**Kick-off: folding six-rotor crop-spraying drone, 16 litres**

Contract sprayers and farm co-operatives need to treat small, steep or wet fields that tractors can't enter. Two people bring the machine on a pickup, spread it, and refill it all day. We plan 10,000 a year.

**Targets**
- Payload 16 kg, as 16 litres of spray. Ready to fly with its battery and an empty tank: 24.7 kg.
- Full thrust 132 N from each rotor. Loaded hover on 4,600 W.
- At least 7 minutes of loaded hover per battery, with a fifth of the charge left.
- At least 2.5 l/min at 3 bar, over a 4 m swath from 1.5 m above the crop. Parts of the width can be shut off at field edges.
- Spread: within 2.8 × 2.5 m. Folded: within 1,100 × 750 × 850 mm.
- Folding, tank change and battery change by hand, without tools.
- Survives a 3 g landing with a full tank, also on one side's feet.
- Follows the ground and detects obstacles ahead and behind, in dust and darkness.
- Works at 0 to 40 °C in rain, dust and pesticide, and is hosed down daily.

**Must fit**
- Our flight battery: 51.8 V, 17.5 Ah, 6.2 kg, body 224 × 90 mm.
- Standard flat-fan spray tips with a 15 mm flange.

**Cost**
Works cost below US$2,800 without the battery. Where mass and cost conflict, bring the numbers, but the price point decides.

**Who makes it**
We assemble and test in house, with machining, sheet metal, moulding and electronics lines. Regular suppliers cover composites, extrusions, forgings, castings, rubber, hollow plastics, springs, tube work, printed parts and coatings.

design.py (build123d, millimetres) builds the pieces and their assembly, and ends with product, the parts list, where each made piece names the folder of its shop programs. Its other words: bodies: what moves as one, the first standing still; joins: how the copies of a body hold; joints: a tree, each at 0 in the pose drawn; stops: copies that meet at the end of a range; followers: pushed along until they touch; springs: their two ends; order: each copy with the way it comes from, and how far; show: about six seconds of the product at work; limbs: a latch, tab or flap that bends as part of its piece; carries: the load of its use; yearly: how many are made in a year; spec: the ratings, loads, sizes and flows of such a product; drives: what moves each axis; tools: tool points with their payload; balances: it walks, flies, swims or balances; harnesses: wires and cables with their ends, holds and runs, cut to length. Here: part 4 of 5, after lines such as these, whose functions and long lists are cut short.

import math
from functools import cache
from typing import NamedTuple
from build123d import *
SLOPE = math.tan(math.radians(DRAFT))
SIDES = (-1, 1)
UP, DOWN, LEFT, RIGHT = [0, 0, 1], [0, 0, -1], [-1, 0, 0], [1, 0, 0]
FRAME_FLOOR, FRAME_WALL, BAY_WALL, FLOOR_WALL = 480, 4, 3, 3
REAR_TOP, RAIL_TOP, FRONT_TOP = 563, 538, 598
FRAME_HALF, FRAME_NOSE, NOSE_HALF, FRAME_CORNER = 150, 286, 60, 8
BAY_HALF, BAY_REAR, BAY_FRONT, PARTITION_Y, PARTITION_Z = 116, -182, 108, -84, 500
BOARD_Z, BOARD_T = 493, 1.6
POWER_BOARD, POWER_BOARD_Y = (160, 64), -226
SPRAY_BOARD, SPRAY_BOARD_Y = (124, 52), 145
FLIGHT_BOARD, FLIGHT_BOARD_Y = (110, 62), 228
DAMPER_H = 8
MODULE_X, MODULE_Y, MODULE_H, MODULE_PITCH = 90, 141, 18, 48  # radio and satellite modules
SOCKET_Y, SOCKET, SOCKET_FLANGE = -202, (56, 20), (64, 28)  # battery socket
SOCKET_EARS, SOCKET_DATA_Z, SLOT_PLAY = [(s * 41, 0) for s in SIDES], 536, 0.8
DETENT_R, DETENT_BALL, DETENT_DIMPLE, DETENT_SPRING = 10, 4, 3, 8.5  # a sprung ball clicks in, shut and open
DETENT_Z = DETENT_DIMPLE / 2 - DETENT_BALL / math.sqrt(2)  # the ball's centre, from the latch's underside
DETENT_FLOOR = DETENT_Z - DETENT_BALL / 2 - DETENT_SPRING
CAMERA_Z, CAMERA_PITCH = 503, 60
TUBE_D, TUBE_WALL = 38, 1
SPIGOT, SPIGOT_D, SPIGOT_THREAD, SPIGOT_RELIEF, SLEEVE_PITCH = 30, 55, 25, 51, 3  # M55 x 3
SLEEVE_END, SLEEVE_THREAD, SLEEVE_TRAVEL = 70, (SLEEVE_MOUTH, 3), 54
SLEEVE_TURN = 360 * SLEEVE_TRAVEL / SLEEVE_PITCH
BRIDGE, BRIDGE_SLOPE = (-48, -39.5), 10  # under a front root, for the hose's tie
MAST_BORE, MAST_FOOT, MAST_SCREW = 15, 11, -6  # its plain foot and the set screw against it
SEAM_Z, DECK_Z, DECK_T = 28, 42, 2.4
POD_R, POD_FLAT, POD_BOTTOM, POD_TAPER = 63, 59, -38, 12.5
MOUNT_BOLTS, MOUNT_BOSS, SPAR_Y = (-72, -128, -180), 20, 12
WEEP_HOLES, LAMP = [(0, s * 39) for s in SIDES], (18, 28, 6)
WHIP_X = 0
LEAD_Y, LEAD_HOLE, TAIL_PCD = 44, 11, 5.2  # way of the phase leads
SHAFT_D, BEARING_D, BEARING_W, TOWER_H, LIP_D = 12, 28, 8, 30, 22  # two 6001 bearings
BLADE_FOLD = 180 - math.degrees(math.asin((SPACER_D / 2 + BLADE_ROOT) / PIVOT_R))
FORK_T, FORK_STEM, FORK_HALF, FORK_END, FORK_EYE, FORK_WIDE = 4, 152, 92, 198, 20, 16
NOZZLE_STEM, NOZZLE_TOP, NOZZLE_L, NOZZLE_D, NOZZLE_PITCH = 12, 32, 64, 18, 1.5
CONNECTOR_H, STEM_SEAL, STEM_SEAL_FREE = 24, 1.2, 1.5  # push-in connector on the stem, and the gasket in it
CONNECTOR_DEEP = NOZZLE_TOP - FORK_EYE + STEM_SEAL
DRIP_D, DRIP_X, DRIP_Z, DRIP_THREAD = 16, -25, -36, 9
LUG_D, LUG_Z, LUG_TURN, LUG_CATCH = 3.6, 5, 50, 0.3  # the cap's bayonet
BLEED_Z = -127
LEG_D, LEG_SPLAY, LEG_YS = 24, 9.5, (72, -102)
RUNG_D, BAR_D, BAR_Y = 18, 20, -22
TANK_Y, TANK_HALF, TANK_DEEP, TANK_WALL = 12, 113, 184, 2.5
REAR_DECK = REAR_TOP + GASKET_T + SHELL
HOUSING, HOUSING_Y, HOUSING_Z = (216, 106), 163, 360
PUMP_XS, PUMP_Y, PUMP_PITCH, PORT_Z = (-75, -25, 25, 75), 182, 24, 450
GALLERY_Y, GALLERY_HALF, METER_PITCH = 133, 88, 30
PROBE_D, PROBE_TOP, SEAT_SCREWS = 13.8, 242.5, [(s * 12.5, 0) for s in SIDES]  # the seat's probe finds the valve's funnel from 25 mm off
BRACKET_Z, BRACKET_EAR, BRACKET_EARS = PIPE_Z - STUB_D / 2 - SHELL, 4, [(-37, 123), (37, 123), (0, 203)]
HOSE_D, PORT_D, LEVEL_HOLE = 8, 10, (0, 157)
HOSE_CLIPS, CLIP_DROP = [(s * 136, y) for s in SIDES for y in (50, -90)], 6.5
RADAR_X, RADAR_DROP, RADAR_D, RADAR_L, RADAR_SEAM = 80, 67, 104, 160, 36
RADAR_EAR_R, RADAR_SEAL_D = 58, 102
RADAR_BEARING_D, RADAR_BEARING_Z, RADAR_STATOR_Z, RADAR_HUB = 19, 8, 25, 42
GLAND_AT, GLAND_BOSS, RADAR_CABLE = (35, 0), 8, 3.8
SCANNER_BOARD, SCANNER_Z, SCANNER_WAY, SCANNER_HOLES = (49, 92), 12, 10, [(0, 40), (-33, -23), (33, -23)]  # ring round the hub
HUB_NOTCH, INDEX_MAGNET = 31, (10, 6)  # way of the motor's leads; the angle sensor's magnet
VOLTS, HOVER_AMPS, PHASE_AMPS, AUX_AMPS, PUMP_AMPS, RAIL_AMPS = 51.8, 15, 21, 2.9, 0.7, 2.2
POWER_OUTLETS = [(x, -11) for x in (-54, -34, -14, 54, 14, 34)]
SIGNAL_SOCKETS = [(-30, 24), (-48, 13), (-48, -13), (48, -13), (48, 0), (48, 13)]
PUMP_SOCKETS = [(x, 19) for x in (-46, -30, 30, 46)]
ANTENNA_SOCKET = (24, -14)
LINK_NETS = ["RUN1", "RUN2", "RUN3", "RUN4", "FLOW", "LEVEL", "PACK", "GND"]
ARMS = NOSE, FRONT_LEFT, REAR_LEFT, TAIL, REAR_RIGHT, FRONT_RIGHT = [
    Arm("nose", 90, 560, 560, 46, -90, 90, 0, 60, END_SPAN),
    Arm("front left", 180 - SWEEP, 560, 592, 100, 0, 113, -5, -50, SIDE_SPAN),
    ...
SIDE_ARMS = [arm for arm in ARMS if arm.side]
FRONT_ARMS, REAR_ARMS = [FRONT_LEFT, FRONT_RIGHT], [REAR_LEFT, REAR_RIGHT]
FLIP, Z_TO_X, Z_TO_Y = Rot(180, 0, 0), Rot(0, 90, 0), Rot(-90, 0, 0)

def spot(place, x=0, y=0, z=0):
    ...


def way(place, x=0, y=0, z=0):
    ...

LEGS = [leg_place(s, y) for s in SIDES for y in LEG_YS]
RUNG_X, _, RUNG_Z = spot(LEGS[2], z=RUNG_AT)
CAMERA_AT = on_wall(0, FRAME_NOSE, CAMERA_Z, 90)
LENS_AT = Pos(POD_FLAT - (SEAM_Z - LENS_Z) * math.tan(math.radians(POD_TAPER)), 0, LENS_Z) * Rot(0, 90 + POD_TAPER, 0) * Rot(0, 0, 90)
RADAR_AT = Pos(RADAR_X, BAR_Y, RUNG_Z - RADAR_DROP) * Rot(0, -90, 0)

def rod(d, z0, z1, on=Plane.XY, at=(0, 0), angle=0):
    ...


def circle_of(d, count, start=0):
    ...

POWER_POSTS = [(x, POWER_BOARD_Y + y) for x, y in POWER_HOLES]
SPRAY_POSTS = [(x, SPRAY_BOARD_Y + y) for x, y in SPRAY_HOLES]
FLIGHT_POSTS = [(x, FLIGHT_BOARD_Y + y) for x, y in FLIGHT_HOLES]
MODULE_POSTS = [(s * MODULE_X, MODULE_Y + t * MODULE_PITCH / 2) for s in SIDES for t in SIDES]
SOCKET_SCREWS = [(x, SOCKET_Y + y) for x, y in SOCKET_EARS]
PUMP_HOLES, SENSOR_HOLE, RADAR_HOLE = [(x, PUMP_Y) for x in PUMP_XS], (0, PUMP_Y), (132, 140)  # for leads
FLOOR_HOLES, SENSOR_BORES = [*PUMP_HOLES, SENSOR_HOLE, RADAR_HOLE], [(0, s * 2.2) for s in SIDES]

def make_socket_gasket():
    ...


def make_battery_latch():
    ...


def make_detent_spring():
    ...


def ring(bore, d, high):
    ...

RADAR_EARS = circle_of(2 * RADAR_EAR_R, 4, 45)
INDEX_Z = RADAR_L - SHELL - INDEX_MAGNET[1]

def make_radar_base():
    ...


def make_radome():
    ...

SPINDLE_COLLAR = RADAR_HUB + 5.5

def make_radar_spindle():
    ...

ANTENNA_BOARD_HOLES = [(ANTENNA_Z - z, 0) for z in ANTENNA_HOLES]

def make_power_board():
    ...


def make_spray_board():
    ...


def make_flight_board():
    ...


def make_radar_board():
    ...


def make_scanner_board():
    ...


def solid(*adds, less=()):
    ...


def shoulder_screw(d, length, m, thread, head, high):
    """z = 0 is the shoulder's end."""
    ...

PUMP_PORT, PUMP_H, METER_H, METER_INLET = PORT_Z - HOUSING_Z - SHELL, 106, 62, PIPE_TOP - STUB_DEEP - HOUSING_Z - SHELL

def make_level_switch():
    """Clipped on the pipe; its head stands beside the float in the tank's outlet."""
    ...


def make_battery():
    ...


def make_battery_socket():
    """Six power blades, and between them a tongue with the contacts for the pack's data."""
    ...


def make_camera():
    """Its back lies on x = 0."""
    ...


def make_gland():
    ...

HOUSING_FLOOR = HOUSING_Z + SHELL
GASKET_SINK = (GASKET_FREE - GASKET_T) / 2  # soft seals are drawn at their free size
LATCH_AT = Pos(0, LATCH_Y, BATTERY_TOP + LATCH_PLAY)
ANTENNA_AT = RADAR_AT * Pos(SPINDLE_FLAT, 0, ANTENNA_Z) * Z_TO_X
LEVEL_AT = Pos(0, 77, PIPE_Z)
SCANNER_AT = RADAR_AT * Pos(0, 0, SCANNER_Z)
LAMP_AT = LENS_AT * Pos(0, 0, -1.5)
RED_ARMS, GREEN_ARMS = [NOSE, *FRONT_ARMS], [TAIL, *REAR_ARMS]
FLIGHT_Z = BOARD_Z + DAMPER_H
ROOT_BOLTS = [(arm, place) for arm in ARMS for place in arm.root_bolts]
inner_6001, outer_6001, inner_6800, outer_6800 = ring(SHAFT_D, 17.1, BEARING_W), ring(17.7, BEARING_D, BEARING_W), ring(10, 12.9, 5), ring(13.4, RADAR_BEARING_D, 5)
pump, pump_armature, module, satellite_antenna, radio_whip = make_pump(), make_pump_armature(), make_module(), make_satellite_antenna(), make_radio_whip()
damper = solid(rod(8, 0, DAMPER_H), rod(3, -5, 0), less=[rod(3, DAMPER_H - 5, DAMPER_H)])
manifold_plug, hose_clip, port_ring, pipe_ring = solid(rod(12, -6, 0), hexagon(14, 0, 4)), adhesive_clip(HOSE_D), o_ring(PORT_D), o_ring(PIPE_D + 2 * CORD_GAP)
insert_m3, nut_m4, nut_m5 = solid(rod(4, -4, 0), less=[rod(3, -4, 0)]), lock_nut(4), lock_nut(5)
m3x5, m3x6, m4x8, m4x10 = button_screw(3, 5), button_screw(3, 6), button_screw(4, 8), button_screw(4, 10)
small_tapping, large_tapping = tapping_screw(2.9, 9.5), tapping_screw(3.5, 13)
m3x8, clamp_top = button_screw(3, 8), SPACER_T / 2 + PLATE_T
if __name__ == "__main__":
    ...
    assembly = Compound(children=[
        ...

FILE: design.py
        *[Pos(x, TANK_Y + y, BRACKET_Z) * FLIP * small_tapping for x, y in SEAT_SCREWS],  # Seat screw
        *[Pos(x, y, HOUSING_Z - BRACKET_EAR) * FLIP * large_tapping for x, y in BRACKET_EARS],  # Bracket screw
        LEVEL_AT * make_level_switch(),  # Level switch-1
        *[Pos(x, y, FRAME_FLOOR) * hose_clip for x, y in HOSE_CLIPS],  # Hose clip
        RADAR_AT * make_radar_base(),  # Radar base-1
        RADAR_AT * make_radome(),  # Radome-1
        RADAR_AT * Pos(0, 0, RADAR_SEAM - 0.6) * solid(Solid.make_torus(RADAR_SEAL_D / 2, 0.75)),  # Radar seal-1
        *[RADAR_AT * Pos(x, y, RADAR_SEAM - 3) * FLIP * small_tapping for x, y in RADAR_EARS],  # Radome screw
        RADAR_AT * Pos(*GLAND_AT) * FLIP * make_gland(),  # Radar gland-1
        *[RADAR_AT * Pos(0, 0, RADAR_BEARING_Z + z) * outer_6800 for z in (0, 5)],  # Radar bearing outer
        *[RADAR_AT * Pos(0, 0, RADAR_BEARING_Z + z) * inner_6800 for z in (0, 5)],  # Radar bearing inner
        RADAR_AT * Pos(0, 0, RADAR_STATOR_Z) * solid(rod(40, 0, 8), rod(36, -3.6, 11.6), less=[rod(25.5, -4, 12)]),  # Radar stator-1
        RADAR_AT * Pos(0, 0, RADAR_STATOR_Z - 1) * ring(17, 24.7, 10),  # Radar rotor-1
        RADAR_AT * make_radar_spindle(),  # Radar spindle-1
        RADAR_AT * Pos(0, 0, RADAR_HUB) * ring(21, 45, 5),  # Rotary link stator-1
        RADAR_AT * Pos(0, 0, SPINDLE_COLLAR) * ring(12, 45, 5),  # Rotary link rotor-1
        ANTENNA_AT * make_radar_board(),  # Radar board-1
        SCANNER_AT * make_scanner_board(),  # Scanner board-1
        *[SCANNER_AT * Pos(x, y, BOARD_T) * small_tapping for x, y in SCANNER_HOLES],  # Scanner screw
        RADAR_AT * Pos(0, 0, INDEX_Z) * solid(rod(INDEX_MAGNET[0], 0, INDEX_MAGNET[1])),  # Angle magnet-1
        *[ANTENNA_AT * Pos(x, y, BOARD_T) * m3x6 for x, y in ANTENNA_BOARD_HOLES],  # Antenna screw
        Pos(0, POWER_BOARD_Y, BOARD_Z) * make_power_board(),  # Power board-1
        Pos(0, SOCKET_Y, BOARD_Z + BOARD_T) * make_battery_socket(),  # Battery socket-1
        Pos(0, SOCKET_Y, REAR_TOP - GASKET_SINK) * make_socket_gasket(),  # Socket gasket-1
        *[Pos(x, y, REAR_DECK) * m3x8 for x, y in SOCKET_SCREWS],  # Connector screw
        Pos(0, SPRAY_BOARD_Y, BOARD_Z) * make_spray_board(),  # Spray board-1
        *[Pos(x, y, BOARD_Z + BOARD_T) * small_tapping for x, y in POWER_POSTS + SPRAY_POSTS],  # Board screw
        *[Pos(x, y, BOARD_Z + 2) * small_tapping for x, y in MODULE_POSTS],  # Board screw
        Pos(-MODULE_X, MODULE_Y, BOARD_Z) * module,  # Radio module-1
        Pos(MODULE_X, MODULE_Y, BOARD_Z) * module,  # Satellite receiver-1
        *[Pos(x, y, BOARD_Z) * insert_m3 for x, y in FLIGHT_POSTS],  # Damper insert
        *[Pos(x, y, BOARD_Z) * damper for x, y in FLIGHT_POSTS],  # Damper
        Pos(0, FLIGHT_BOARD_Y, FLIGHT_Z) * make_flight_board(),  # Flight board-1
        *[Pos(x, y, FLIGHT_Z + BOARD_T) * m3x5 for x, y in FLIGHT_POSTS],  # Damper screw
        CAMERA_AT * make_camera(),  # Camera-1
        *[CAMERA_AT * Pos(-FRAME_WALL, s * CAMERA_PITCH / 2, 0) * Z_TO_X * FLIP * m4x10 for s in SIDES],  # Camera screw
        Location() * make_battery(),  # Battery-1
        LATCH_AT * solid(rod(5, -8, 0), less=[rod(4, -8, 0)]),  # Latch insert-1
        LATCH_AT * make_battery_latch(),  # Battery latch-1
        LATCH_AT * Pos(DETENT_R, 0, DETENT_FLOOR) * make_detent_spring(),  # Detent spring-1
        LATCH_AT * Pos(DETENT_R, 0, DETENT_Z) * solid(Solid.make_sphere(DETENT_BALL / 2)),  # Detent ball-1
        LATCH_AT * Pos(0, 0, 5.2) * solid(Solid.make_torus(3.5, 1)),  # Latch ring-1
        LATCH_AT * shoulder_screw(5, 6, 4, 8, 9, 4),  # Latch screw-1
    ])


# ---------------------------------------------------------------- wiring and hoses
# VBAT   51.8 V, 99 A in hover at 44.7 kg (89 A at the 4,600 W aimed for) and 240 A at full thrust: battery (with its own switch and protection), socket, power board, an XT60 lead to each speed controller.
#        Each controller drives its motor's three phases and the arm lamp; throttle and telemetry go to the flight board in a twisted cable.
# AUX    51.8 V, 2.9 A behind a 10 A fuse: power board to spray board. Each pump has a 2 A fuse; the sensors have a fused 12 V converter of their own.
# +12V   2.2 A from either of two separately fused converters on the power board, one lead through each side rail, joined by diodes on the flight board.
#        Radio with camera, satellite receiver and radar each have a fuse there, and a capacitor carries the processor while one blows.
#        The scanner board drives the radar's motor; a slip ring feeds the turning board. The battery reports to the flight board on a CAN pair.
# +3V3   made on each board for its own chips.

# Free lengths between ends and holds, run by run
LENGTHS = {
    "nose arm": [245, 125, 288, 100, 361, 120, 122],
    "front left arm": [260, 125, 190, 150, 706, 120, 122, 140, 255, 116, 110],
    "front right arm": [260, 125, 190, 150, 706, 120, 134, 255, 140, 116, 110],
    "rear left arm": [148, 265, 72, 238, 706, 120, 122],
    "rear right arm": [148, 280, 72, 238, 706, 125, 134],
    "tail arm": [120, 270, 72, 330, 361, 125, 122],
    **{f"{arm.name} {name}": [length] for arm in ARMS for name, length in (("motor", 110), ("lamp", 120))},
    "spray supply": [230, 125, 175], "spray link": [105], "camera": [210], "radio link": [135], "rtk link": [120],
    "battery data": [250, 72, 265], "left flight supply": [215, 72, 268], "right flight supply": [215, 72, 278],
    "pump 1": [100], "pump 2": [90], "pump 3": [90], "pump 4": [100], "flow sensor": [180], "level sensor": [100, 305],
    "radar": [110, 85, 225, 135, 335], "slip ring": [45], "radar motor": [30], "radar board": [38],
    **{f"{arm.name} hose": [265, 244, 109, 282, 42] if arm in FRONT_ARMS else [300, 141, 410, 176, 194, 42] for arm in SIDE_ARMS},
    **{f"nozzle hose {k}": [94] for k in range(1, 9)},
}


def harness(name, after, ends, runs, holds=None, **conductors):
    lengths, laid = iter(LENGTHS.get(name, ())), []
    for run in runs:
        stops = run["via"] if isinstance(run, dict) else run
        via = [item for stop in stops[:-1] for item in ([stop, next(lengths, 0)] if isinstance(stop, str) else [list(stop)])] + stops[-1:]
        laid.append({**run, "via": via} if isinstance(run, dict) else via)
    return {"name": name, "after": after, "ends": ends, "holds": holds or {}, "runs": laid, **conductors}


def socket(board, number, **more):
    return {"board": board, "ref": f"J{number}", **more}


def end(on, by, at, out, **more):
    return {"on": on, "by": by, "at": list(at), "out": list(out), **more}


def tie(on, at, along):
    return {"tie": on, "at": list(at), "along": list(along)}


def wires(size, *cores):
    """Pin to pin from end a to end b; each core is net, colour and amps."""
    return [[net, f"a.{pin}", f"b.{pin}", f"{size} {colour}", amps] for pin, (net, colour, amps) in enumerate(cores, 1)]

def cable(kind, d, *cores, ends="ab"):
    listed = [[net, str(pin), str(pin), colour, amps] for pin, (net, colour, amps) in enumerate(cores, 1)]
    return {"kind": kind, "d": d, "from": ends[0], "to": ends[1], **({"cores": listed} if cores else {})}


def bus(first, second, amps, rail="+12V"):
    return (rail, "red", amps), (first, "white", 0.02), (second, "yellow", 0.02), ("GND", "black", amps)


def stuck(by, on, at, along):
    return {"by": by, "on": on, "at": list(at), "along": list(along)}


def rail_holds(side, z, d, outer=False):
    """Fabric tape at the rear and the front of a side rail: battery supplies on its inner wall, signals and the 12 V flight supplies on its outer."""
    x = FRAME_HALF - FRAME_WALL - (FRONT_TOP - z) * SLOPE - d / 2 if outer else BAY_HALF + BAY_WALL + d / 2
    return {f"rail {place}": stuck("tape", "Centre frame-1", (side * x, y, z), (0, 1, 0)) for place, y in zip(("rear", "front"), (-50, 20) if outer else (-60, 60))}


def above(board_y, place, z):
    return place[0], board_y + place[1], z


def mirrored(side, *points):
    return [(side * x, y, z) for x, y, z in points]


def arm_harness(k, arm):
    """Supply and signal from the boards, through root, fold and tube to the speed controller; the front arms carry the aerial leads too."""
    esc, side = f"Speed controller-{k}", -1 if k <= 3 else 1
    ends = {"supply": socket("Power board-1", k + 1, keyed="all alike"), "signal": socket("Flight board-1", k, keyed="numbered sleeve"), "pads": socket(esc, 1), "throttle": socket(esc, 3)}
    aside = arm.aside
    holds = {"grommet": {"by": f"Arm grommet-{k}", "at": spot(arm.wall, -FRAME_WALL / 2), "along": way(arm.wall, x=1)},
             "clip": {"by": f"Cable clip-{k}", "at": spot(arm.cable_clip, z=-CLIP_DROP), "along": way(arm.mount, x=1)}}
    supply, signal = ["supply", above(POWER_BOARD_Y + (-8 if arm is TAIL else 11), POWER_OUTLETS[k - 1], 534)], ["signal", above(FLIGHT_BOARD_Y, SIGNAL_SOCKETS[k - 1], 530)]
    if arm is NOSE:
        holds |= rail_holds(side, 527, 9)
        supply += [(-80, -212, 550), (-118, -190, 555), (-126, -150, 550), "rail rear", "rail front", (-123, 108, 540), (-108, 140, 566), (-60, 190, 580), (-4, 240, 564)]
        signal += [(-18, 246, 556)]
    elif arm in FRONT_ARMS:
        holds |= rail_holds(side, 513, 9)
        supply += [*mirrored(side, (60, -216, 539), (118, -190, 541), (126, -150, 533)), "rail rear", "rail front", *mirrored(side, (122, 115, 528), (94, 162, 554), (104, 191, 560))]
        signal += mirrored(side, (64, 214, 562), (100, 196, 562))
    elif arm is TAIL:
        holds |= rail_holds(side, 524, 3.4, outer=True)
        supply += [(36, -254, 549), (6, -254, 534)]
        signal += [(70, 180, 546), (130, 124, 534), (133, 72, 520), "rail front", "rail rear", (132, -102, 514), (127, -170, 506), (100, -200, 510), (80, -250, 520), (24, -253, 524)]
    else:
        holds |= rail_holds(side, 528, 3.4, outer=True)
        supply += mirrored(side, (30, -218, 532), (62, -203, 527), (100, -194, 524))
        signal += [*mirrored(side, (72, 184, 540), (132, 126, 542), (134, 72, 529)), "rail front", "rail rear", *mirrored(side, (133, -102, 522), (127, -170, 513), (116, -193, 511), (96, -200, 512), (86, -203, 522))]
    cables = [cable("3x0.08 twisted cable", 2.8, (f"PWM{k}>PWM", "white", 0.01), (f"TELEMETRY{k}>TELEMETRY", "yellow", 0.01), ("GND>SIGNAL_GND", "black", 0.01), ends=("signal", "throttle"))]
    runs = [[*supply, "grommet"], [*signal, "grommet"],
            ["grommet", spot(arm.hinge, -24), spot(arm.hinge, 24), *[spot(arm.mount, x, 11.5 * aside) for x in MOUNT_BOLTS[:0:-1]], "clip"],
            ["clip", spot(arm.mount, -32, 20 * aside, -8), spot(arm.mount, -18, 8 * aside, -24), "pads"], ["clip", spot(arm.mount, -30, 10 * aside - 12, -26), spot(arm.mount, -12, -30, -4), "throttle"]]
    if arm in FRONT_ARMS:
        n = FRONT_ARMS.index(arm) + 1
        for name, module, x in (("radio", "Radio module-1", 10 * side - MODULE_X), ("receiver", "Satellite receiver-1", 10 * side + MODULE_X)):
            ends[name] = end(module, "SMA", (x, MODULE_Y + 10, BOARD_Z + MODULE_H + 3), UP, keyed="numbered sleeve", fitted_in_place=True)
            runs.append([name, (x, MODULE_Y + 10, 548), ((x + 60 * side) / 2, 166, 576), (90 * side, 188, 566), "grommet"])
        ends |= {"whip": end(f"Radio whip-{n}", "lead", spot(arm.mount, WHIP_X, 0, POD_BOTTOM + 7), way(arm.mount, z=1)),
                 "mast": end(f"Satellite antenna-{n}", "SMA", spot(arm.mast, z=-MAST_FOOT), DOWN, fitted_in_place=True)}
        runs += [["clip", spot(arm.mount, -20, 12 * aside, 4), spot(arm.mount, -2, 0, -10), "whip"], ["grommet", spot(arm.mast, 14, -8, -58), spot(arm.mast, 10, 10, -46), "mast"]]
        cables += [cable("RG178 coax", 1.8, ends=pair) for pair in (("radio", "whip"), ("receiver", "mast"))]
    power = [["VBAT", "supply.2", "pads.2", "AWG12 silicone red", HOVER_AMPS], ["GND>BAT_N", "supply.1", "pads.1", "AWG12 silicone black", HOVER_AMPS]]
    return harness(f"{arm.name} arm", f"Cable clip-{k}", ends, runs, holds, wires=power, cables=cables)


def phase_leads(k, arm):
    tails = {str(pin): spot(arm.motor, x, LEAD_Y + y, -DECK_T) for pin, (x, y) in enumerate(circle_of(TAIL_PCD, 3), 1)}
    ends = {"a": socket(f"Speed controller-{k}", 2), "b": end(f"Stator windings-{k}", "lead", spot(arm.motor, 0, LEAD_Y, -DECK_T), way(arm.motor, z=-1), pins=tails)}
    return harness(f"{arm.name} motor", f"Controller screw-{4 * k}", ends, [["a", spot(arm.mount, 10, 22, -4), "b"]],
                   wires=wires("AWG12 silicone", *[(phase, colour, PHASE_AMPS) for phase, colour in zip("UVW", ("red", "yellow", "black"))]))


def lamp_of(arm):
    return f"Red lamp-{RED_ARMS.index(arm) + 1}" if arm in RED_ARMS else f"Green lamp-{GREEN_ARMS.index(arm) + 1}"


def lamp_lead(k, arm):
    lamp = arm.mount * LAMP_AT
    ends = {"a": end(lamp_of(arm), "lead", spot(lamp, z=-LAMP[2]), way(lamp, z=-1)), "b": socket(f"Speed controller-{k}", 4)}
    return harness(f"{arm.name} lamp", f"@{arm.name} lamp", ends, [["a", spot(arm.mount, 20, -12, -10), spot(arm.mount, -20, -17, 4), "b"]],
                   wires=wires("AWG28", ("LAMP_A", "red", 0.1), ("LAMP_K", "black", 0.1)))


def hoses(n, arm):
    """From a pump along the arm to its fork, and on to the two nozzles."""
    k, side, out = (2, 1, 4, 3)[n - 1], -1 if n <= 2 else 1, way(arm.level, x=1)
    tube, valve, tee_at = TUBES[ARMS.index(arm)], f"Bleed valve-{n}", arm.fork * Pos(0, FORK_WIDE / 2 + 9, BLEED_Z)
    under = -(TUBE_D + HOSE_D) / 2
    holds = {"inner": tie(tube, spot(arm.level, 190, 0, under), out), "outer": tie(tube, spot(arm.level, arm.reach - (340 if arm in FRONT_ARMS else 260), 0, under), out),
             "stem": tie(f"Nozzle fork-{n}", spot(arm.fork, 0, (FORK_WIDE + HOSE_D) / 2, -62), way(arm.fork, z=-1))}
    if arm in FRONT_ARMS:
        holds["neck"] = tie(ROOTS[ARMS.index(arm)], spot(arm.level, BRIDGE[0], 0, BRIDGE[1] - 5.9), way(arm.level * Rot(0, -BRIDGE_SLOPE, 0), x=1))
        lead = [*mirrored(side, (50, 268, 452), (115, 258, 464), (146, 212, 505)), "neck", spot(arm.level, 40, 0, -46)]
    else:
        clips = {f"clip {j}": {"by": f"Hose clip-{j}", "at": [x, y, FRAME_FLOOR - CLIP_DROP], "along": [0, 1, 0]} for j, (x, y) in enumerate(HOSE_CLIPS, 1) if x * side > 0}
        holds |= clips
        lead = [*mirrored(side, (110, 260, 448), (148, 215, 448), (146, 140, 460)), *clips, spot(arm.level, z=-62), spot(arm.level, 110, 0, -48)]
    ends = {"a": end(f"Pump-{k}", "fitting", (PUMP_XS[k - 1], PUMP_Y + 42, PORT_Z), (0, 1, 0)), "b": end(valve, "fitting", spot(tee_at, z=24), way(tee_at, z=1))}
    if arm in FRONT_ARMS:  # it sags where the clip takes the folded arm
        along = ["inner", "outer", spot(arm.level, 365, 0, under - 19)]
    else:
        along = ["inner", spot(arm.level, 280, 0, under - 17), "outer"]
    run = ["a", *lead, *along, spot(arm.fork, -96, 8, -7), spot(arm.fork, -30, 15, -12), "stem", "b"]
    made = [harness(f"{arm.name} hose", "Housing screw-1", ends, [run], holds, cables=[cable("black PU hose 8x5", HOSE_D)])]
    for j, (s, nozzle) in enumerate(zip(SIDES, arm.nozzles), 2 * n - 1):
        ends = {"a": end(valve, "fitting", spot(tee_at, 17 * s), way(tee_at, x=s)), "b": end(f"Hose connector-{j}", "fitting", spot(nozzle, z=FORK_EYE + CONNECTOR_H), way(nozzle, z=1))}
        made.append(harness(f"nozzle hose {j}", f"Nozzle cap-{j}", ends, [["a", spot(tee_at, 64 * s, -12, -5), "b"]], cables=[cable("black PU hose 6x4", 6)]))
    return made


def body_harnesses():
    spray, flight, top = "Spray board-1", "Flight board-1", BOARD_Z + MODULE_H + 2
    link = [(net, "black" if net == "GND" else "grey", 0.02) for net in LINK_NETS]
    made = [
        harness("spray supply", "Damper screw-1", {"a": socket("Power board-1", 8), "b": socket(spray, 1)},
                [["a", (76, -222, 536), (118, -190, 555), (125, -150, 550), "rail rear", "rail front", (120, 120, 548), (74, 130, 556), "b"]], rail_holds(1, 528, 4.5),
                wires=wires("AWG16 silicone", ("GND", "black", AUX_AMPS), ("AUX", "red", AUX_AMPS))),
        harness("battery data", "Damper screw-1", {"a": end("Battery socket-1", "JST GH 3", (-SOCKET[0] / 2, SOCKET_Y, SOCKET_DATA_Z), LEFT, row=UP), "b": socket(flight, 13, keyed="numbered sleeve")},
                [["a", (-70, -201, 546), (-108, -194, 549), (-132, -150, 526), (-133, -102, 521), "rail rear", "rail front", (-133, 72, 520), (-130, 124, 533), (-80, 190, 538), "b"]],
                rail_holds(-1, 524, 3.4, outer=True), cables=[cable("3x0.08 twisted cable", 2.8, ("PACK_H", "white", 0.02), ("PACK_L", "yellow", 0.02), ("PACK_GND", "black", 0.02))]),
        harness("spray link", "Damper screw-1", {"a": socket(spray, 2), "b": socket(flight, 8)}, [["a", (-6, 176, 542), "b"]], wires=wires("AWG28", *link)),
        harness("camera", "Damper screw-1", {"a": end("Camera-1", "lead", spot(CAMERA_AT, z=6), way(CAMERA_AT, x=-1)),
                                             "b": end("Radio module-1", "JST GH 4", (10 - MODULE_X, MODULE_Y - 10, top), UP, row=RIGHT, keyed="numbered sleeve")},
                [["a", (-8, 240, 518), (-40, 180, 545), (-66, 140, 545), "b"]], cables=[cable("4x0.14 screened cable", 3.4, *bus("VIDEO_P", "VIDEO_N", 0.5))]),
    ]
    for side, name, number, inlet in ((-1, "left", 9, 7), (1, "right", 10, 12)):
        ends = {"a": socket("Power board-1", number, keyed="all alike"), "b": socket(flight, inlet, keyed="all alike")}
        run = ["a", *mirrored(side, (88, -208, 514), (108, -198, 502), (123, -176, 499), (131, -102, 510)), "rail rear", "rail front", *mirrored(side, (133, 72, 514), (124, 112, 504), (116, 150, 504), (100, 180, 508), (50, 193, 524)), "b"]
        made.append(harness(f"{name} flight supply", "Damper screw-1", ends, [run], rail_holds(side, 520, 3.4, outer=True),
                            wires=wires("AWG22", (f"+12V_{name.upper()}", "red", RAIL_AMPS), ("GND", "black", RAIL_AMPS))))
    for name, number, module, side, x, amps in (("RADIO", 9, "Radio module-1", -1, MODULE_X + 10, 0.9), ("RTK", 10, "Satellite receiver-1", 1, MODULE_X - 10, 0.2)):
        ends = {"a": socket(flight, number, keyed="numbered sleeve"), "b": end(module, "JST GH 4", (side * x, MODULE_Y - 10, top), UP, row=RIGHT, keyed="numbered sleeve")}
        made.append(harness(f"{name.lower()} link", "Damper screw-1", ends, [{"via": ["a", *mirrored(side, (44, 186, 536), (66, 138, 534)), "b"], "cover": "twisted"}],
                            wires=wires("AWG26", *bus(f"{name}_TX", f"{name}_RX", amps, f"{name}_12V"))))
    for k, (x, place) in enumerate(zip(PUMP_XS, PUMP_SOCKETS), 1):
        ends = {"a": end(f"Pump-{k}", "lead", (x, PUMP_Y, HOUSING_FLOOR + PUMP_H), UP), "b": socket(spray, 4 + k, keyed="numbered sleeve")}
        made.append(harness(f"pump {k}", "Damper screw-1", ends, [["a", (x, PUMP_Y, 500), ((x + place[0]) / 2, 173, 524), "b"]],
                            wires=wires("AWG22 silicone", (f"FEED{k}", "red", PUMP_AMPS), (f"PUMP{k}", "black", PUMP_AMPS))))
    sensors = [("FLOW", 3, -7, end("Flow meter-1", "lead", (0, GALLERY_Y + 13, 412), (0, 1, 0)), {}, [(0, 176, 430)]),
               ("LEVEL", 4, 7, end("Level switch-1", "lead", spot(LEVEL_AT, -5, 10, 10.5), (0, 1, 0), after="Level switch-1"), {"pipe": tie("Suction pipe-1", (-7.5, GALLERY_Y, 280), UP)},
                [(-8, 124, 230), "pipe", (*LEVEL_HOLE, 345), (*LEVEL_HOLE, 368), (0, 184, 425)])]
    for (net, number, x, start, holds, points), (_, y) in zip(sensors, SENSOR_BORES):  # laid before the pump housing goes up against the frame
        ends = {"a": start, "b": socket(spray, number, keyed="numbered sleeve")}
        made.append(harness(f"{net.lower()} sensor", "Damper screw-1", ends, [["a", *points, (0, PUMP_Y + y, 470), (0, PUMP_Y + y, 490), (x / 2, 188, 510), (x, 177, 526), "b"]], holds,
                            cables=[cable("3x0.08 cable", 2.8, ("SENSOR_12V", "red", 0.1), ("GND", "black", 0.1), (net, "white", 0.01))]))
    leg = LEGS[2]
    holds = {"gland": {"by": "Radar gland-1", "at": spot(RADAR_AT, *GLAND_AT, -7), "along": RIGHT}, "bar": tie("Cross bar-1", (165, BAR_Y, RUNG_Z - BAR_D / 2 - 2), RIGHT),
             **{name: tie("Leg-3", spot(leg, 0, LEG_D / 2 + 2, z), way(leg, z=1)) for name, z in (("low", 240), ("high", 370))}}
    ends = {"a": socket("Scanner board-1", 1, keyed="numbered sleeve", after="Scanner screw-1"), "b": socket(flight, 11, keyed="numbered sleeve", fitted_in_place=True)}
    run = ["a", spot(RADAR_AT, 30, 19, 50), spot(RADAR_AT, *GLAND_AT, 26), "gland", "bar", (205, 10, 142), (204, 80, 170), "low", "high", (150, 128, 425), (*RADAR_HOLE, 470), (*RADAR_HOLE, 495), (112, 160, 526), (45, 196, 545), "b"]
    made.append(harness("radar", "Damper screw-1", ends, [run], holds, cables=[cable("4x0.14 twisted pair cable", RADAR_CABLE, *bus("CAN_H", "CAN_L", 0.9, "+12V>RADAR_12V"))]))
    ends = {"a": end("Rotary link stator-1", "lead", spot(RADAR_AT, 0, 22.5, RADAR_HUB + 3), way(RADAR_AT, y=1)), "b": socket("Scanner board-1", 2, keyed="numbered sleeve")}
    made.append(harness("slip ring", "Rotary link stator-1", ends, [{"via": ["a", spot(RADAR_AT, -10, 34, 42), "b"], "cover": "twisted"}], wires=wires("AWG28", *bus("CAN_H", "CAN_L", 0.4))))
    ends = {"a": end("Radar stator-1", "lead", spot(RADAR_AT, -18, 0, HUB_NOTCH + 4), way(RADAR_AT, x=-1)), "b": socket("Scanner board-1", 3)}
    made.append(harness("radar motor", "Radar stator-1", ends, [["a", spot(RADAR_AT, -32, 0, HUB_NOTCH + 3), "b"]],
                        wires=wires("AWG26", *[(phase, colour, 0.7) for phase, colour in zip("UVW", ("red", "yellow", "black"))])))
    ends = {"a": end("Rotary link rotor-1", "lead", spot(RADAR_AT, 13, ANTENNA_SOCKET[1], SPINDLE_COLLAR + 5), LEFT), "b": socket("Radar board-1", 1)}
    made.append(harness("radar board", "Antenna screw-1", ends, [{"via": ["a", spot(RADAR_AT, 22, ANTENNA_SOCKET[1], 73), "b"], "cover": "twisted"}], wires=wires("AWG28", *bus("CAN_H", "CAN_L", 0.4))))
    return made


ROOTS = ["Centre root-1", "Front left root-1", "Rear left root-1", "Centre root-2", "Rear right root-1", "Front right root-1"]
TUBES = ["Centre tube-1", "Front tube-1", "Rear tube-1", "Centre tube-2", "Rear tube-2", "Front tube-2"]
HARNESSES = [*[build(k, arm) for build in (arm_harness, phase_leads, lamp_lead) for k, arm in enumerate(ARMS, 1)], *body_harnesses(),
             *[hose for n, arm in enumerate(SIDE_ARMS, 1) for hose in hoses(n, arm)]]


# ---------------------------------------------------------------- product

def made(name, material, finish, **more):
    return {name: {"folder": name.lower().replace(" ", "_"), "material": material, "finish": finish, **more}}


def unit(name, sold_as, material, finish, grams, **more):
    return {name: {"bought": sold_as, "material": material, "finish": finish, "grams": grams, **more}}


def thread(male, d, pitch, start, end):
    start, end = ([0, 0, v] if isinstance(v, (int, float)) else list(v) for v in (start, end))
    return {"male": male, "d": d, "pitch": pitch, "from": start, "to": end}


def copies(name, count, group=1):
    """The names of the group-th set of count copies."""
    return [f"{name}-{(group - 1) * count + k}" for k in range(1, count + 1)]


def put(names, direction=None, travel=40):
    step = {"put": [names] if isinstance(names, str) else names}
    return {**step, "from": direction, "travel": travel} if direction else step


def back(direction):
    return [-v for v in direction]


NYLON, CASTING, POURED, WROUGHT, STRONG = "PA6-GF30", "aluminium A380", "aluminium A356", "aluminium 6061-T6", "aluminium 7075-T6"
FOAM = "foam"  # closed-cell EPDM
PBT = "PBT-GF30"  # for the body and the lock sleeves: damp does not soften or swell it
BLACK, PAINT, ANODISED, RED = "#1e1f21 plastic", "#232426 paint", "#29292b anodised", "#c8402a plastic"
MOTOR = "frameless outrunner motor 100 x 15, 36 slots, 42 poles, 75 KV, 58.8 V, 2400 W"
RADAR_MOTOR = "frameless brushless scanner motor 12 V with three leads, stator 40, 0.1 N m"
ROTARY_LINK = "pancake slip ring, 4 ways of 2 A, bore 12, gold on gold, 1000 rpm"
PUMP = "diaphragm pump with motor, 60 V 35 W, 1.2 l/min at 4 bar"
LIMITER, LARGE_WASHER = "knurled compression limiter for M5, 5.3 x 8 x 4", "large washer 5.3 x 15 x 1, ISO 7093"
ROOT_THREADS = [thread(True, SPIGOT_D, SLEEVE_PITCH, (0, 0, 0), (-SPIGOT_THREAD, 0, 0))]

PIECES = {
    **made("Centre frame", PBT, "#27292a plastic"),
    **made("Front cover", PBT, BLACK),
    **made("Rear cover", PBT, BLACK),
    **made("Left rail lid", PBT, BLACK),
    **made("Right rail lid", PBT, BLACK),
    **made("Front gasket", FOAM, "black rubber"),
    **made("Rear gasket", FOAM, "black rubber"),
    **made("Socket gasket", FOAM, "black rubber"),
    **made("Battery latch", NYLON, BLACK),
    **made("Detent spring", "stainless steel 304", "stainless steel"),
    **made("Arm clip", NYLON, BLACK),
    **made("Leg clip", NYLON, BLACK),
    **made("Centre root", POURED, PAINT, threads=ROOT_THREADS),
    **made("Front left root", POURED, PAINT, threads=ROOT_THREADS),
    **made("Front right root", POURED, PAINT, threads=ROOT_THREADS),
    **made("Rear left root", POURED, "#7d7c7b paint", threads=ROOT_THREADS),
    **made("Rear right root", POURED, "#7d7c7b paint", threads=ROOT_THREADS),
    **made("Root nut plate", WROUGHT, "aluminium"),
    **made("Side nut plate", WROUGHT, "aluminium"),
    **made("Front strut", WROUGHT, "aluminium"),
    **made("Rear strut", WROUGHT, "aluminium"),
    **made("Hinge end", CASTING, PAINT),
    **made("Lock sleeve", PBT, "#333436 plastic", threads=[thread(False, SPIGOT_D, SLEEVE_PITCH, *SLEEVE_THREAD)]),
    **made("Centre tube", STRONG, ANODISED),
    **made("Front tube", STRONG, ANODISED),
    **made("Rear tube", STRONG, ANODISED),
    **made("Tube spacer", WROUGHT, "aluminium"),
    **made("Guard spacer", WROUGHT, "aluminium"),
    **made("Tube saddle", CASTING, "aluminium"),
    **made("Pod gasket", FOAM, "black rubber"),
    **made("Motor mount", CASTING, PAINT),
    **made("Motor guard", NYLON, BLACK),
    **made("Lamp lens", "PC", "#cfe6d6 plastic"),
    **made("Motor base", CASTING, PAINT),
    **made("Motor bell", CASTING, "#2e2f33 paint"),
    **made("Motor shaft", "stainless steel 304", "stainless steel"),
    **made("Bearing spacer", WROUGHT, "aluminium"),
    **made("Shaft spacer", WROUGHT, "aluminium"),
    **made("Blade clamp", WROUGHT, ANODISED),
    **made("Hub spacer", CASTING, PAINT),
    **made("CCW blade", NYLON, BLACK),
    **made("CW blade", NYLON, BLACK),
    **made("Nozzle fork", NYLON, BLACK),
    **made("Nozzle body", "acetal (POM)", BLACK, threads=[thread(True, NOZZLE_STEM, NOZZLE_PITCH, FORK_EYE - 4, NOZZLE_TOP),
                                                          thread(True, DRIP_D, NOZZLE_PITCH, (DRIP_X + DRIP_THREAD, 0, DRIP_Z), (DRIP_X, 0, DRIP_Z))]),
    **made("Nozzle cap", "acetal (POM)", RED),
    **made("Leg socket", CASTING, PAINT),
    **made("Leg nut plate", WROUGHT, "aluminium"),
    **made("Leg", WROUGHT, ANODISED),
    **made("Rung", WROUGHT, ANODISED),
    **made("Cross bar", WROUGHT, ANODISED),
    **made("Skid", STRONG, ANODISED),
    **made("Foot tee", NYLON, BLACK),
    **made("Rung tee", NYLON, BLACK),
    **made("Bar tee", NYLON, BLACK),
    **made("Skid pad", "rubber EPDM", "black rubber"),
    **made("Tank", "HDPE", "#e3cb9a plastic"),
    **made("Tank cap", "PP", "#3a3634 plastic"),
    **made("Pump housing", NYLON, BLACK),
    **made("Manifold", "PP-GF30", BLACK),
    **made("Suction pipe", "stainless steel 316", "stainless steel"),
    **made("Tank seat", "PP-GF30", BLACK),
    **made("Seat bracket", NYLON, BLACK),
    **made("Radar base", CASTING, PAINT),
    **made("Radome", "ASA", "#2a2c2e plastic"),
    **made("Radar spindle", WROUGHT, "aluminium"),
    **made("Speed controller", "FR4", "green"),
    **made("Power board", "FR4", "green"),
    **made("Spray board", "FR4", "green"),
    **made("Flight board", "FR4", "green"),
    **made("Radar board", "FR4", "green"),
    **made("Scanner board", "FR4", "green"),
    # Screws that go into metal threads without a lock nut are bought with a locking patch; the motors' bearings are sealed, with C3 play for their two press fits
    **{name: {"bought": size, "finish": "stainless steel"} for name, size in {
        "Cover screw": "TAPPING 3.5x13", "Housing screw": "TAPPING 3.5x13", "Board screw": "TAPPING 2.9x9.5", "Radome screw": "TAPPING 2.9x9.5",
        "Strut bolt": "ISO4762 M5x25", "Pod screw": "TAPPING 2.9x9.5", "Seat screw": "TAPPING 2.9x9.5", "Scanner screw": "TAPPING 2.9x9.5", "Bracket screw": "TAPPING 3.5x13",
        "Pinch screw": "ISO4762 M4x16", "Pinch nut": "ISO10511 M4", "Connector screw": "ISO7380 M3x8", "Mast screw": "ISO4026 M4x6", "Detent ball": "BALL 4",
        "Root bolt": "ISO4762 M5x16", "Mount bolt": "ISO4762 M5x55", "Fork bolt": "ISO4762 M5x60", "Hub screw": "ISO4762 M4x25", "Socket screw": "ISO4762 M4x14",
        "Clip screw": "ISO4762 M4x16", "Leg bolt": "ISO4762 M4x40", "Bar bolt": "ISO4762 M4x35", "Motor screw": "ISO7380 M4x10", "Camera screw": "ISO7380 M4x10",
        "Pump screw": "ISO7380 M4x8", "Controller screw": "ISO7380 M3x6", "Antenna screw": "ISO7380 M3x6", "Damper screw": "ISO7380 M3x5",
        "Blade nut": "ISO7040 M5", "Gear nut": "ISO10511 M4", "Clip nut": "ISO10511 M4",
        "Motor bearing outer": "BEARING 6001", "Motor bearing inner": "BEARING 6001", "Radar bearing outer": "BEARING 6800", "Radar bearing inner": "BEARING 6800"}.items()},
    "Damper insert": {"bought": "INSERT M3x4"},
    "Latch insert": {"bought": "INSERT M4x8"},
    "Radar seal": {"bought": "ORING 100.5x1.5"},
    "Port ring": {"bought": "ORING 7.5x1.5", "material": "rubber FKM"},
    "Outlet ring": {"bought": "ORING 13.8x1.5", "material": "rubber FKM"},
    "Pipe ring": {"bought": "ORING 12x1.5", "material": "rubber FKM"},
    "Sleeve ring": {"bought": "ORING 42.5x2", "material": "rubber EPDM"},
    "Tube seal": {"bought": "ORING 37.7x2", "material": "rubber EPDM"},
    "Latch ring": {"bought": "ORING 5x2", "material": "rubber EPDM"},
    "Radar gland": {"bought": "GLAND M12", "finish": BLACK},
    **unit("Blade bolt", "shoulder screw 6 x 15, M5, 12.9", "alloy steel 12.9", "zinc steel", 7, threads=[thread(True, 5, 0.8, -2, -9.5)]),
    **unit("Latch screw", "shoulder screw 5 x 6, M4, 12.9", "alloy steel 12.9", "zinc steel", 3.4, threads=[thread(True, 4, 0.7, -2, -8)]),
    **unit("Fold pin", "hardened dowel pin 5 m6 x 30, steel, ISO 8734", "hardened steel, 60 HRC", "ground steel", 4.6),
    **unit("Blade washer", "ptfe friction washer 6.2 x 26 x 1", "PTFE", "white plastic", 1.1),
    **unit("Blade bush", "sintered bronze bush 6 x 10 x 8, ISO 2795", "sintered bronze", "bronze", 2.7),
    **unit("Tube pin", "spring pin 4 x 5, ISO 8752, stainless", "stainless spring steel 301", "stainless steel", 0.3),
    **unit("Mount washer", LARGE_WASHER, "stainless steel 304", "stainless steel", 1.2),
    **unit("Fork washer", LARGE_WASHER, "stainless steel 304", "stainless steel", 1.2),
    **unit("Root limiter", LIMITER, WROUGHT, "aluminium", 0.3),
    **unit("Fork limiter", LIMITER, WROUGHT, "aluminium", 0.3),
    **unit("Leg limiter", "knurled compression limiter for M4, 4.3 x 7 x 4", WROUGHT, "aluminium", 0.26),
    **unit("Lead seal", "neutral-cure silicone potting compound", "silicone", "black rubber", 0.3),
    **unit("Red lamp", "potted LED module 12 V 1 W, red, with leads", "PC", "#d8261c plastic", 4),
    **unit("Green lamp", "potted LED module 12 V 1 W, green, with leads", "PC", "#22c45a plastic", 4),
    **unit("Angle magnet", "diametric sensor magnet 10 x 6, N42", "neodymium", "nickel", 3.5),
    **unit("Shaft circlip", "shaft circlip DIN 471 12 x 1, groove 11.5 x 1.1", "spring steel", "blackened spring steel", 0.5, flexible=True),
    **unit("Fold bush", "flanged plain bush 5 x 7 x 5, flange 11, plastic", "filled pa6 with solid lubricant", "dark grey plastic", 0.22),
    **unit("Sleeve stop", "square-section rubber ring 36 x 48 x 5, EPDM", "rubber EPDM", "black rubber", 4.6, flexible=True),
    **unit("Arm grommet", "slit rubber cable grommet for a 25 mm hole, 25 x 10, 4 mm panel", "rubber", "black rubber", 4.5, flexible=True),
    **unit("Floor grommet", "slit push-in rubber cable bush, bore 3.2, for a 12 mm hole in a 3 mm panel", "rubber", "black rubber", 1.1, flexible=True),
    **unit("Sensor grommet", "slit push-in rubber cable bush, two bores of 3, for a 12 mm hole in a 3 mm panel", "rubber", "black rubber", 1.1, flexible=True),
    **unit("Radar grommet", "slit push-in rubber cable bush, bore 4, for a 12 mm hole in a 3 mm panel", "rubber", "black rubber", 1.1, flexible=True),
    **unit("Hose connector", "push-in connector for 6 mm hose, female M12x1.5", "acetal", BLACK, 4, threads=[thread(False, NOZZLE_STEM, NOZZLE_PITCH, 0, CONNECTOR_DEEP)]),
    **unit("Stem gasket", "flat sealing ring 6 x 11.6 x 1.5, FKM", "rubber FKM", "black rubber", 0.2),
    **unit("Whip nut", "thin panel nut M8x0.75, hexagon 10, 2 thick, brass", "brass", "nickel", 0.7, threads=[thread(False, 8, 0.75, 0, 2)]),
    **unit("Stator stack", MOTOR, "laminated silicon steel", "steel", 205),
    **unit("Stator windings", MOTOR, "copper", "copper", 110),
    **unit("Magnet ring", MOTOR, "steel ring with neodymium magnets", "nickel", 130),
    **unit("Thermal pad", "thermal gap pad 18 x 42 x 3, 6 W/mK", "silicone", "#8fa3b8 plastic", 6),
    **unit("Bleed valve", "push-in tee 8-6-6 with bleed valve and mounting stud", "acetal", BLACK, 14, threads=[thread(True, 6, -1.8, (0, 0, 0), (0, -11, 0))]),
    **unit("Drip valve", "diaphragm anti-drip check valve cap, 0.7 bar, FKM", "acetal", RED, 8, threads=[thread(False, DRIP_D, NOZZLE_PITCH, -DRIP_THREAD, 0)]),
    **unit("Spray tip", "flat-fan spray tip XR11001VS, 0.39 l/min at 3 bar", "acetal", "#e2701f plastic", 1.5),
    **unit("Tip gasket", "flat sealing ring 8 x 15.4 x 3, FKM", "rubber FKM", "black rubber", 0.75),
    **unit("Satellite antenna", "helical RTK satellite antenna, plain 15 mm foot", "ASA", "#3b3f45 plastic", 45),
    **unit("Radio whip", "dipole antenna 2.4 and 5.8 GHz, bulkhead foot", "TPE", BLACK, 12, threads=[thread(True, 8, 0.75, 0, 7)]),
    **unit("Outlet valve", "self-closing tank outlet valve with probe funnel, strainer, magnetic float and ring nut for a 60 mm neck, FKM seals", "PP", BLACK, 55),
    **unit("Filler strainer", "filler strainer basket 96, 50 mesh", "stainless steel 316", "stainless steel", 25),
    **unit("Cap gasket", "flat sealing ring 84.2 x 96 x 3.5, FKM", "rubber FKM", "black rubber", 11),
    **unit("Cap vent", "umbrella vent valve for a 12 mm hole, FKM", "rubber FKM", "black rubber", 2, flexible=True),
    **unit("Pump", PUMP, "PP", BLACK, 210, threads=[thread(False, 4, 0.7, (x, y, 0), (x, y, 8)) for x, y in circle_of(PUMP_PITCH, 2)]),
    **unit("Pump armature", PUMP, "steel", "steel", 85),
    **unit("Flow meter", "electromagnetic flow meter 0.45 to 5 l/min, 12 V", "PP", BLACK, 110,
           threads=[thread(False, 4, 0.7, (x, y, 0), (x, y, 8)) for x, y in circle_of(METER_PITCH, 2)]),
    **unit("Hose clip", "self-adhesive clip for 8 mm hose", "PA66", BLACK, 0.9),
    **unit("Cable clip", "self-adhesive clip for 9 mm cable bundles", "PA66", BLACK, 1),
    **unit("Manifold plug", "spin-weld blanking plug 12, PP", "PP", BLACK, 1.5),
    **unit("Level switch", "Hall level switch with pipe clip 12, 12 V", "PP", BLACK, 14),
    **unit("Radar stator", RADAR_MOTOR, "laminated silicon steel", "copper", 61),
    **unit("Radar rotor", RADAR_MOTOR, "steel ring with neodymium magnets", "nickel", 22.4),
    **unit("Rotary link stator", ROTARY_LINK, "PBT", "dark grey plastic", 11),
    **unit("Rotary link rotor", ROTARY_LINK, "PBT", "dark grey plastic", 14),
    **unit("Battery", "lithium polymer flight battery 14S 51.8 V 17.5 Ah with BMS protection, thermistor, precharge and power switch", "PC", "#3c3d3e plastic", 6200),
    **unit("Battery socket", "blade battery connector 60 V 300 A with three data contacts, board mount", "PBT", BLACK, 160,
           threads=[thread(False, 3, 0.5, *[(x, y, REAR_TOP - BOARD_Z - BOARD_T - deep) for deep in (0, 7)]) for x, y in SOCKET_EARS]),
    **unit("Radio module", "radio control and video link module 12 V 5 W", "aluminium", "#5d6470 paint", 55),
    **unit("Satellite receiver", "dual-antenna RTK satellite receiver module 12 V 2 W", "aluminium", "#5d6470 paint", 55),
    **unit("Damper", "silicone vibration mount 8 x 8 M3, stud and tapped hole", "silicone", "#4a78b0 plastic", 1.6, threads=[thread(True, 3, 0.5, 0, -5), thread(False, 3, 0.5, DAMPER_H, DAMPER_H - 5)]),
    **unit("Camera", "FPV camera with two LED lamps, 12 V 6 W, IP67", "PC", BLACK, 85, threads=[thread(False, 4, 0.7, (0, y, 0), (9, y, 0)) for y, _ in circle_of(CAMERA_PITCH, 2)]),
}

ROTOR_THRUST = 132  # N, 13.5 kgf
bodies, joins, joints, stops, drives = {"frame": ["Centre frame-1"]}, [], [], [], []
root_steps, arm_steps, propeller_steps = [], [], []


def stowed(arm):
    """Joint values that lay an arm's blades back along its tube and run its sleeve off the fold."""
    across = 90 - (arm.blades - arm.heading)
    return {f"{arm.name} rotor": across % 360, f"{arm.name} blade 1": 90, f"{arm.name} blade 2": -90,
            f"{arm.name} sleeve.slide": SLEEVE_TRAVEL, f"{arm.name} sleeve.turn": SLEEVE_TURN}


def list_arm(k, arm):
    """Enters arm k's bodies, joins, joints and steps of assembly."""
    def one(name):
        return f"{name}-{k}"

    root, tube, body, rotor = ROOTS[k - 1], TUBES[k - 1], f"{arm.name} arm", f"{arm.name} rotor"
    out, normal, pin, up = way(arm.level, x=1), way(arm.wall, x=1), way(arm.pin, z=1), way(arm.motor, z=1)
    down = back(up)
    outers, inners, bushes, clamps, bolts, nuts = (copies(name, 2, k) for name in ("Motor bearing outer", "Motor bearing inner", "Fold bush", "Blade clamp", "Blade bolt", "Blade nut"))
    blades, washers = copies("CCW blade" if k % 2 else "CW blade", 2, (k + 1) // 2), copies("Blade washer", 4, k)
    stator = [one("Stator stack"), one("Stator windings")]

    plate = f"Side nut plate-{SIDE_ARMS.index(arm) + 1}" if arm.side else f"Root nut plate-{1 if arm is NOSE else 2}"
    root_bolts = [f"Root bolt-{j}" for j, (owner, _) in enumerate(ROOT_BOLTS, 1) if owner is arm]
    limiters, blade_bushes = copies("Root limiter", 4, k), copies("Blade bush", 2, k)
    root_steps.extend([put(limiters, normal, 10), put(plate, way(arm.wall, z=1), 120), put(one("Arm grommet"), normal, 20), put(root, normal), put(root_bolts, normal, 20)])
    fitted = [
        {"group": f"{arm.name} hinge", "steps": [
            put(one("Hinge end")), put(bushes[0], pin, 30), put(bushes[1], back(pin), 30), put(one("Sleeve ring"), out, 15), put(tube, out, 60), put(one("Tube pin"), pin, 10)]},
        put(f"@{arm.name} hinge", out), put(one("Fold pin"), pin, 45), put(one("Lock sleeve"), out, arm.reach), put(one("Sleeve stop"), out, arm.reach),
        put(one("Tube seal"), out, 100),
        {"group": f"{arm.name} guard", "steps": [put(one("Motor guard")), put([*copies("Tube saddle", 2, k), one("Guard spacer")], up, 60)]},
        {"group": f"{arm.name} lamp", "steps": [put(one("Lamp lens")), put(lamp_of(arm), way(arm.mount * LENS_AT, z=-1), 10)]},
        put(f"@{arm.name} guard", out, 100), put(copies("Tube spacer", 2, k), up, 60), put(one("Cable clip"), up), put(f"@{arm.name} lamp", way(arm.mount * LENS_AT, z=1), 15),
        put(one("Pod gasket"), up, 20),
    ]
    if arm in FRONT_ARMS:
        n = FRONT_ARMS.index(arm) + 1
        fitted += [put(f"Radio whip-{n}", down, 20), put(f"Whip nut-{n}", up, 80)]
    fitted += [
        {"group": f"{arm.name} bell", "steps": [put(one("Motor bell")), put(one("Motor shaft"), up, 70), put(one("Magnet ring"), down, 50)]},
        {"group": f"{arm.name} motor", "steps": [
            put(one("Motor base")), put([outers[1], inners[1]], down), put([one("Bearing spacer"), one("Shaft spacer")], down), put([outers[0], inners[0]], down), put(stator, up),
            put(f"@{arm.name} bell", up, 60), put(one("Shaft circlip"), down, 10), put(one("Motor mount"), down), put(copies("Motor screw", 4, k), down, 30),
            put(one("Lead seal")) | {"in_place": "poured"}, put(one("Thermal pad"), down, 20), put(one("Speed controller"), down, 30), put(copies("Controller screw", 4, k), down, 20)]},
        put(f"@{arm.name} motor", up, 60), put(copies("Pod screw", 2, k), up, 15),
    ]
    if arm.side:
        n = SIDE_ARMS.index(arm) + 1
        caps = list(enumerate(arm.nozzles, 2 * n - 1))
        joins.extend([*[[sleeve, f"Nozzle fork-{n}", "press"] for sleeve in copies("Fork limiter", 2, n)], *[[f"Nozzle cap-{j}", f"Nozzle body-{j}", "snap"] for j, _ in caps]])
        fitted += [
            *[{"group": f"nozzle cap {j}", "steps": [put(f"Nozzle cap-{j}"), put(f"Spray tip-{j}", up, 30), put(f"Tip gasket-{j}", up, 20)]} for j, _ in caps],
            {"group": f"{arm.name} fork", "steps": [
                put(f"Nozzle fork-{n}"), put(copies("Fork limiter", 2, n), up, 10), put(f"Bleed valve-{n}", way(arm.fork, y=1), 20), put(copies("Nozzle body", 2, n), down),
                put(copies("Stem gasket", 2, n), up, 10), put(copies("Hose connector", 2, n), up, 16), put(copies("Drip valve", 2, n), back(out), 15),
                *[put(f"@nozzle cap {j}", down, 20) | {"turn": {"at": spot(nozzle), "axis": up, "angle": LUG_TURN}} for j, nozzle in caps]]},
            put(one("Mount washer"), down, 10), put(one("Mount bolt"), down, 65),
            put(f"@{arm.name} fork", down, 20), put(copies("Fork washer", 2, n), down, 10), put(copies("Fork bolt", 2, n), down, 65)]
    else:
        fitted += [put([one(name), *copies(name, 2, 4 if arm is NOSE else 5)], down, 65) for name in ("Mount washer", "Mount bolt")]
    arm_steps.extend(fitted)
    propeller_steps.extend([
        *[{"group": f"{arm.name} blade {j}", "steps": [put(blade), put(bush, up, 15)]} for j, (blade, bush) in enumerate(zip(blades, blade_bushes), 1)],
        {"group": f"{arm.name} propeller", "steps": [
            put(clamps[1]), put(bolts, up, 30), put(washers[1::2], down, 25), put([f"@{arm.name} blade {j}" for j in (1, 2)], down, 30),
            put(washers[0::2], down, 20), put(one("Hub spacer"), down, 20),
            put(clamps[0], down, 20), put(nuts, down, 15)]},
        put(f"@{arm.name} propeller", up, 30), put(copies("Hub screw", 4, k), up, 30)])

    bodies[rotor] = [*map(one, ("Motor bell", "Motor shaft", "Magnet ring", "Shaft circlip", "Shaft spacer", "Hub spacer")), *inners, *clamps, *bolts, *nuts, *washers, *copies("Hub screw", 4, k)]
    bodies[f"{arm.name} sleeve"] = [one("Lock sleeve")]
    on_arm = [name for step in fitted for inner in step.get("steps", [step]) for name in inner["put"] if name[0] != "@"]
    bodies[body] = [name for name in on_arm if name not in bodies[rotor] + [one("Lock sleeve"), one("Fold pin")]]
    joins.extend([
        [one("Fold pin"), root, "press"], [tube, one("Hinge end"), "glue"], [one("Lamp lens"), one("Motor guard"), "glue"], [stator[0], one("Motor base"), "glue"],
        [one("Magnet ring"), one("Motor bell"), "glue"], [one("Motor shaft"), one("Motor bell"), "press"], [one("Cable clip"), one("Motor guard"), "glue"],
        [one("Tube pin"), one("Hinge end"), "press"], [one("Tube seal"), tube, "press"], [one("Sleeve stop"), tube, "press"],
        [lamp_of(arm), one("Lamp lens"), "glue"], [one("Pod gasket"), one("Motor guard"), "glue"],
        [one("Lead seal"), one("Motor mount"), "glue"], *[[sleeve, "Centre frame-1", "press"] for sleeve in limiters], *[[*pair, "press"] for pair in zip(blade_bushes, blades)],
        [one("Thermal pad"), one("Motor mount"), "glue"],  # it is only tacky, and the board squeezes it
        *[[bush, one("Hinge end"), "press"] for bush in bushes], *[[outer, one("Motor base"), "press"] for outer in outers], *[[inner, one("Motor shaft"), "press"] for inner in inners]])

    first = stowed(arm)
    if arm in FRONT_ARMS:  # the rear arm of that side folds first
        rear = REAR_LEFT if arm is FRONT_LEFT else REAR_RIGHT
        first |= stowed(rear) | {f"{rear.name} fold": rear.fold}
    joints.extend([
        {"name": f"{arm.name} fold", "type": "hinge", "on": "frame", "moves": body, "at": spot(arm.pin), "axis": pin, "range": [0, arm.fold], "after": first, "holds_by": [one("Lock sleeve"), root]},
        {"name": f"{arm.name} sleeve", "type": "turn-slide", "on": body, "moves": f"{arm.name} sleeve", "at": spot(arm.hinge), "axis": out,
         "range": {"slide": [0, SLEEVE_TRAVEL], "turn": [0, SLEEVE_TURN]},  # it rides on the arm, and after eight turns it is off the root's thread
         "holds_by": [one("Sleeve ring"), one("Lock sleeve")]},
        {"name": rotor, "type": "hinge", "on": body, "moves": rotor, "at": spot(arm.motor, z=TOWER_H / 2), "axis": up}])
    stops.extend({"joint": f"{arm.name} fold", "at": angle, "between": [one("Hinge end"), root]} for angle in (0, arm.fold))
    stops.extend({"joint": f"{arm.name} sleeve.slide", "at": at, "between": [one("Lock sleeve"), one(stop)]} for at, stop in ((0, "Hinge end"), (SLEEVE_TRAVEL, "Sleeve stop")))
    for j, (blade, pivot) in enumerate(zip(blades, arm.pivots)):
        name = f"{arm.name} blade {j + 1}"
        bodies[name] = [blade, blade_bushes[j]]
        joints.append({"name": name, "type": "hinge", "on": rotor, "moves": name, "at": spot(pivot), "axis": up, "range": [-BLADE_FOLD, BLADE_FOLD], "holds_by": [washers[2 * j], blade]})
        stops.extend({"joint": name, "at": s * BLADE_FOLD, "between": [blade, one("Hub spacer")]} for s in SIDES)
    # The propeller takes 2.9 N m in hover and 5.3 N m at 3300 rpm
    drives.append({"joint": rotor, "by": [stator[0], one("Magnet ring")], "rated": 3.3, "peak": 6, "speed": 19800, "brake": False})
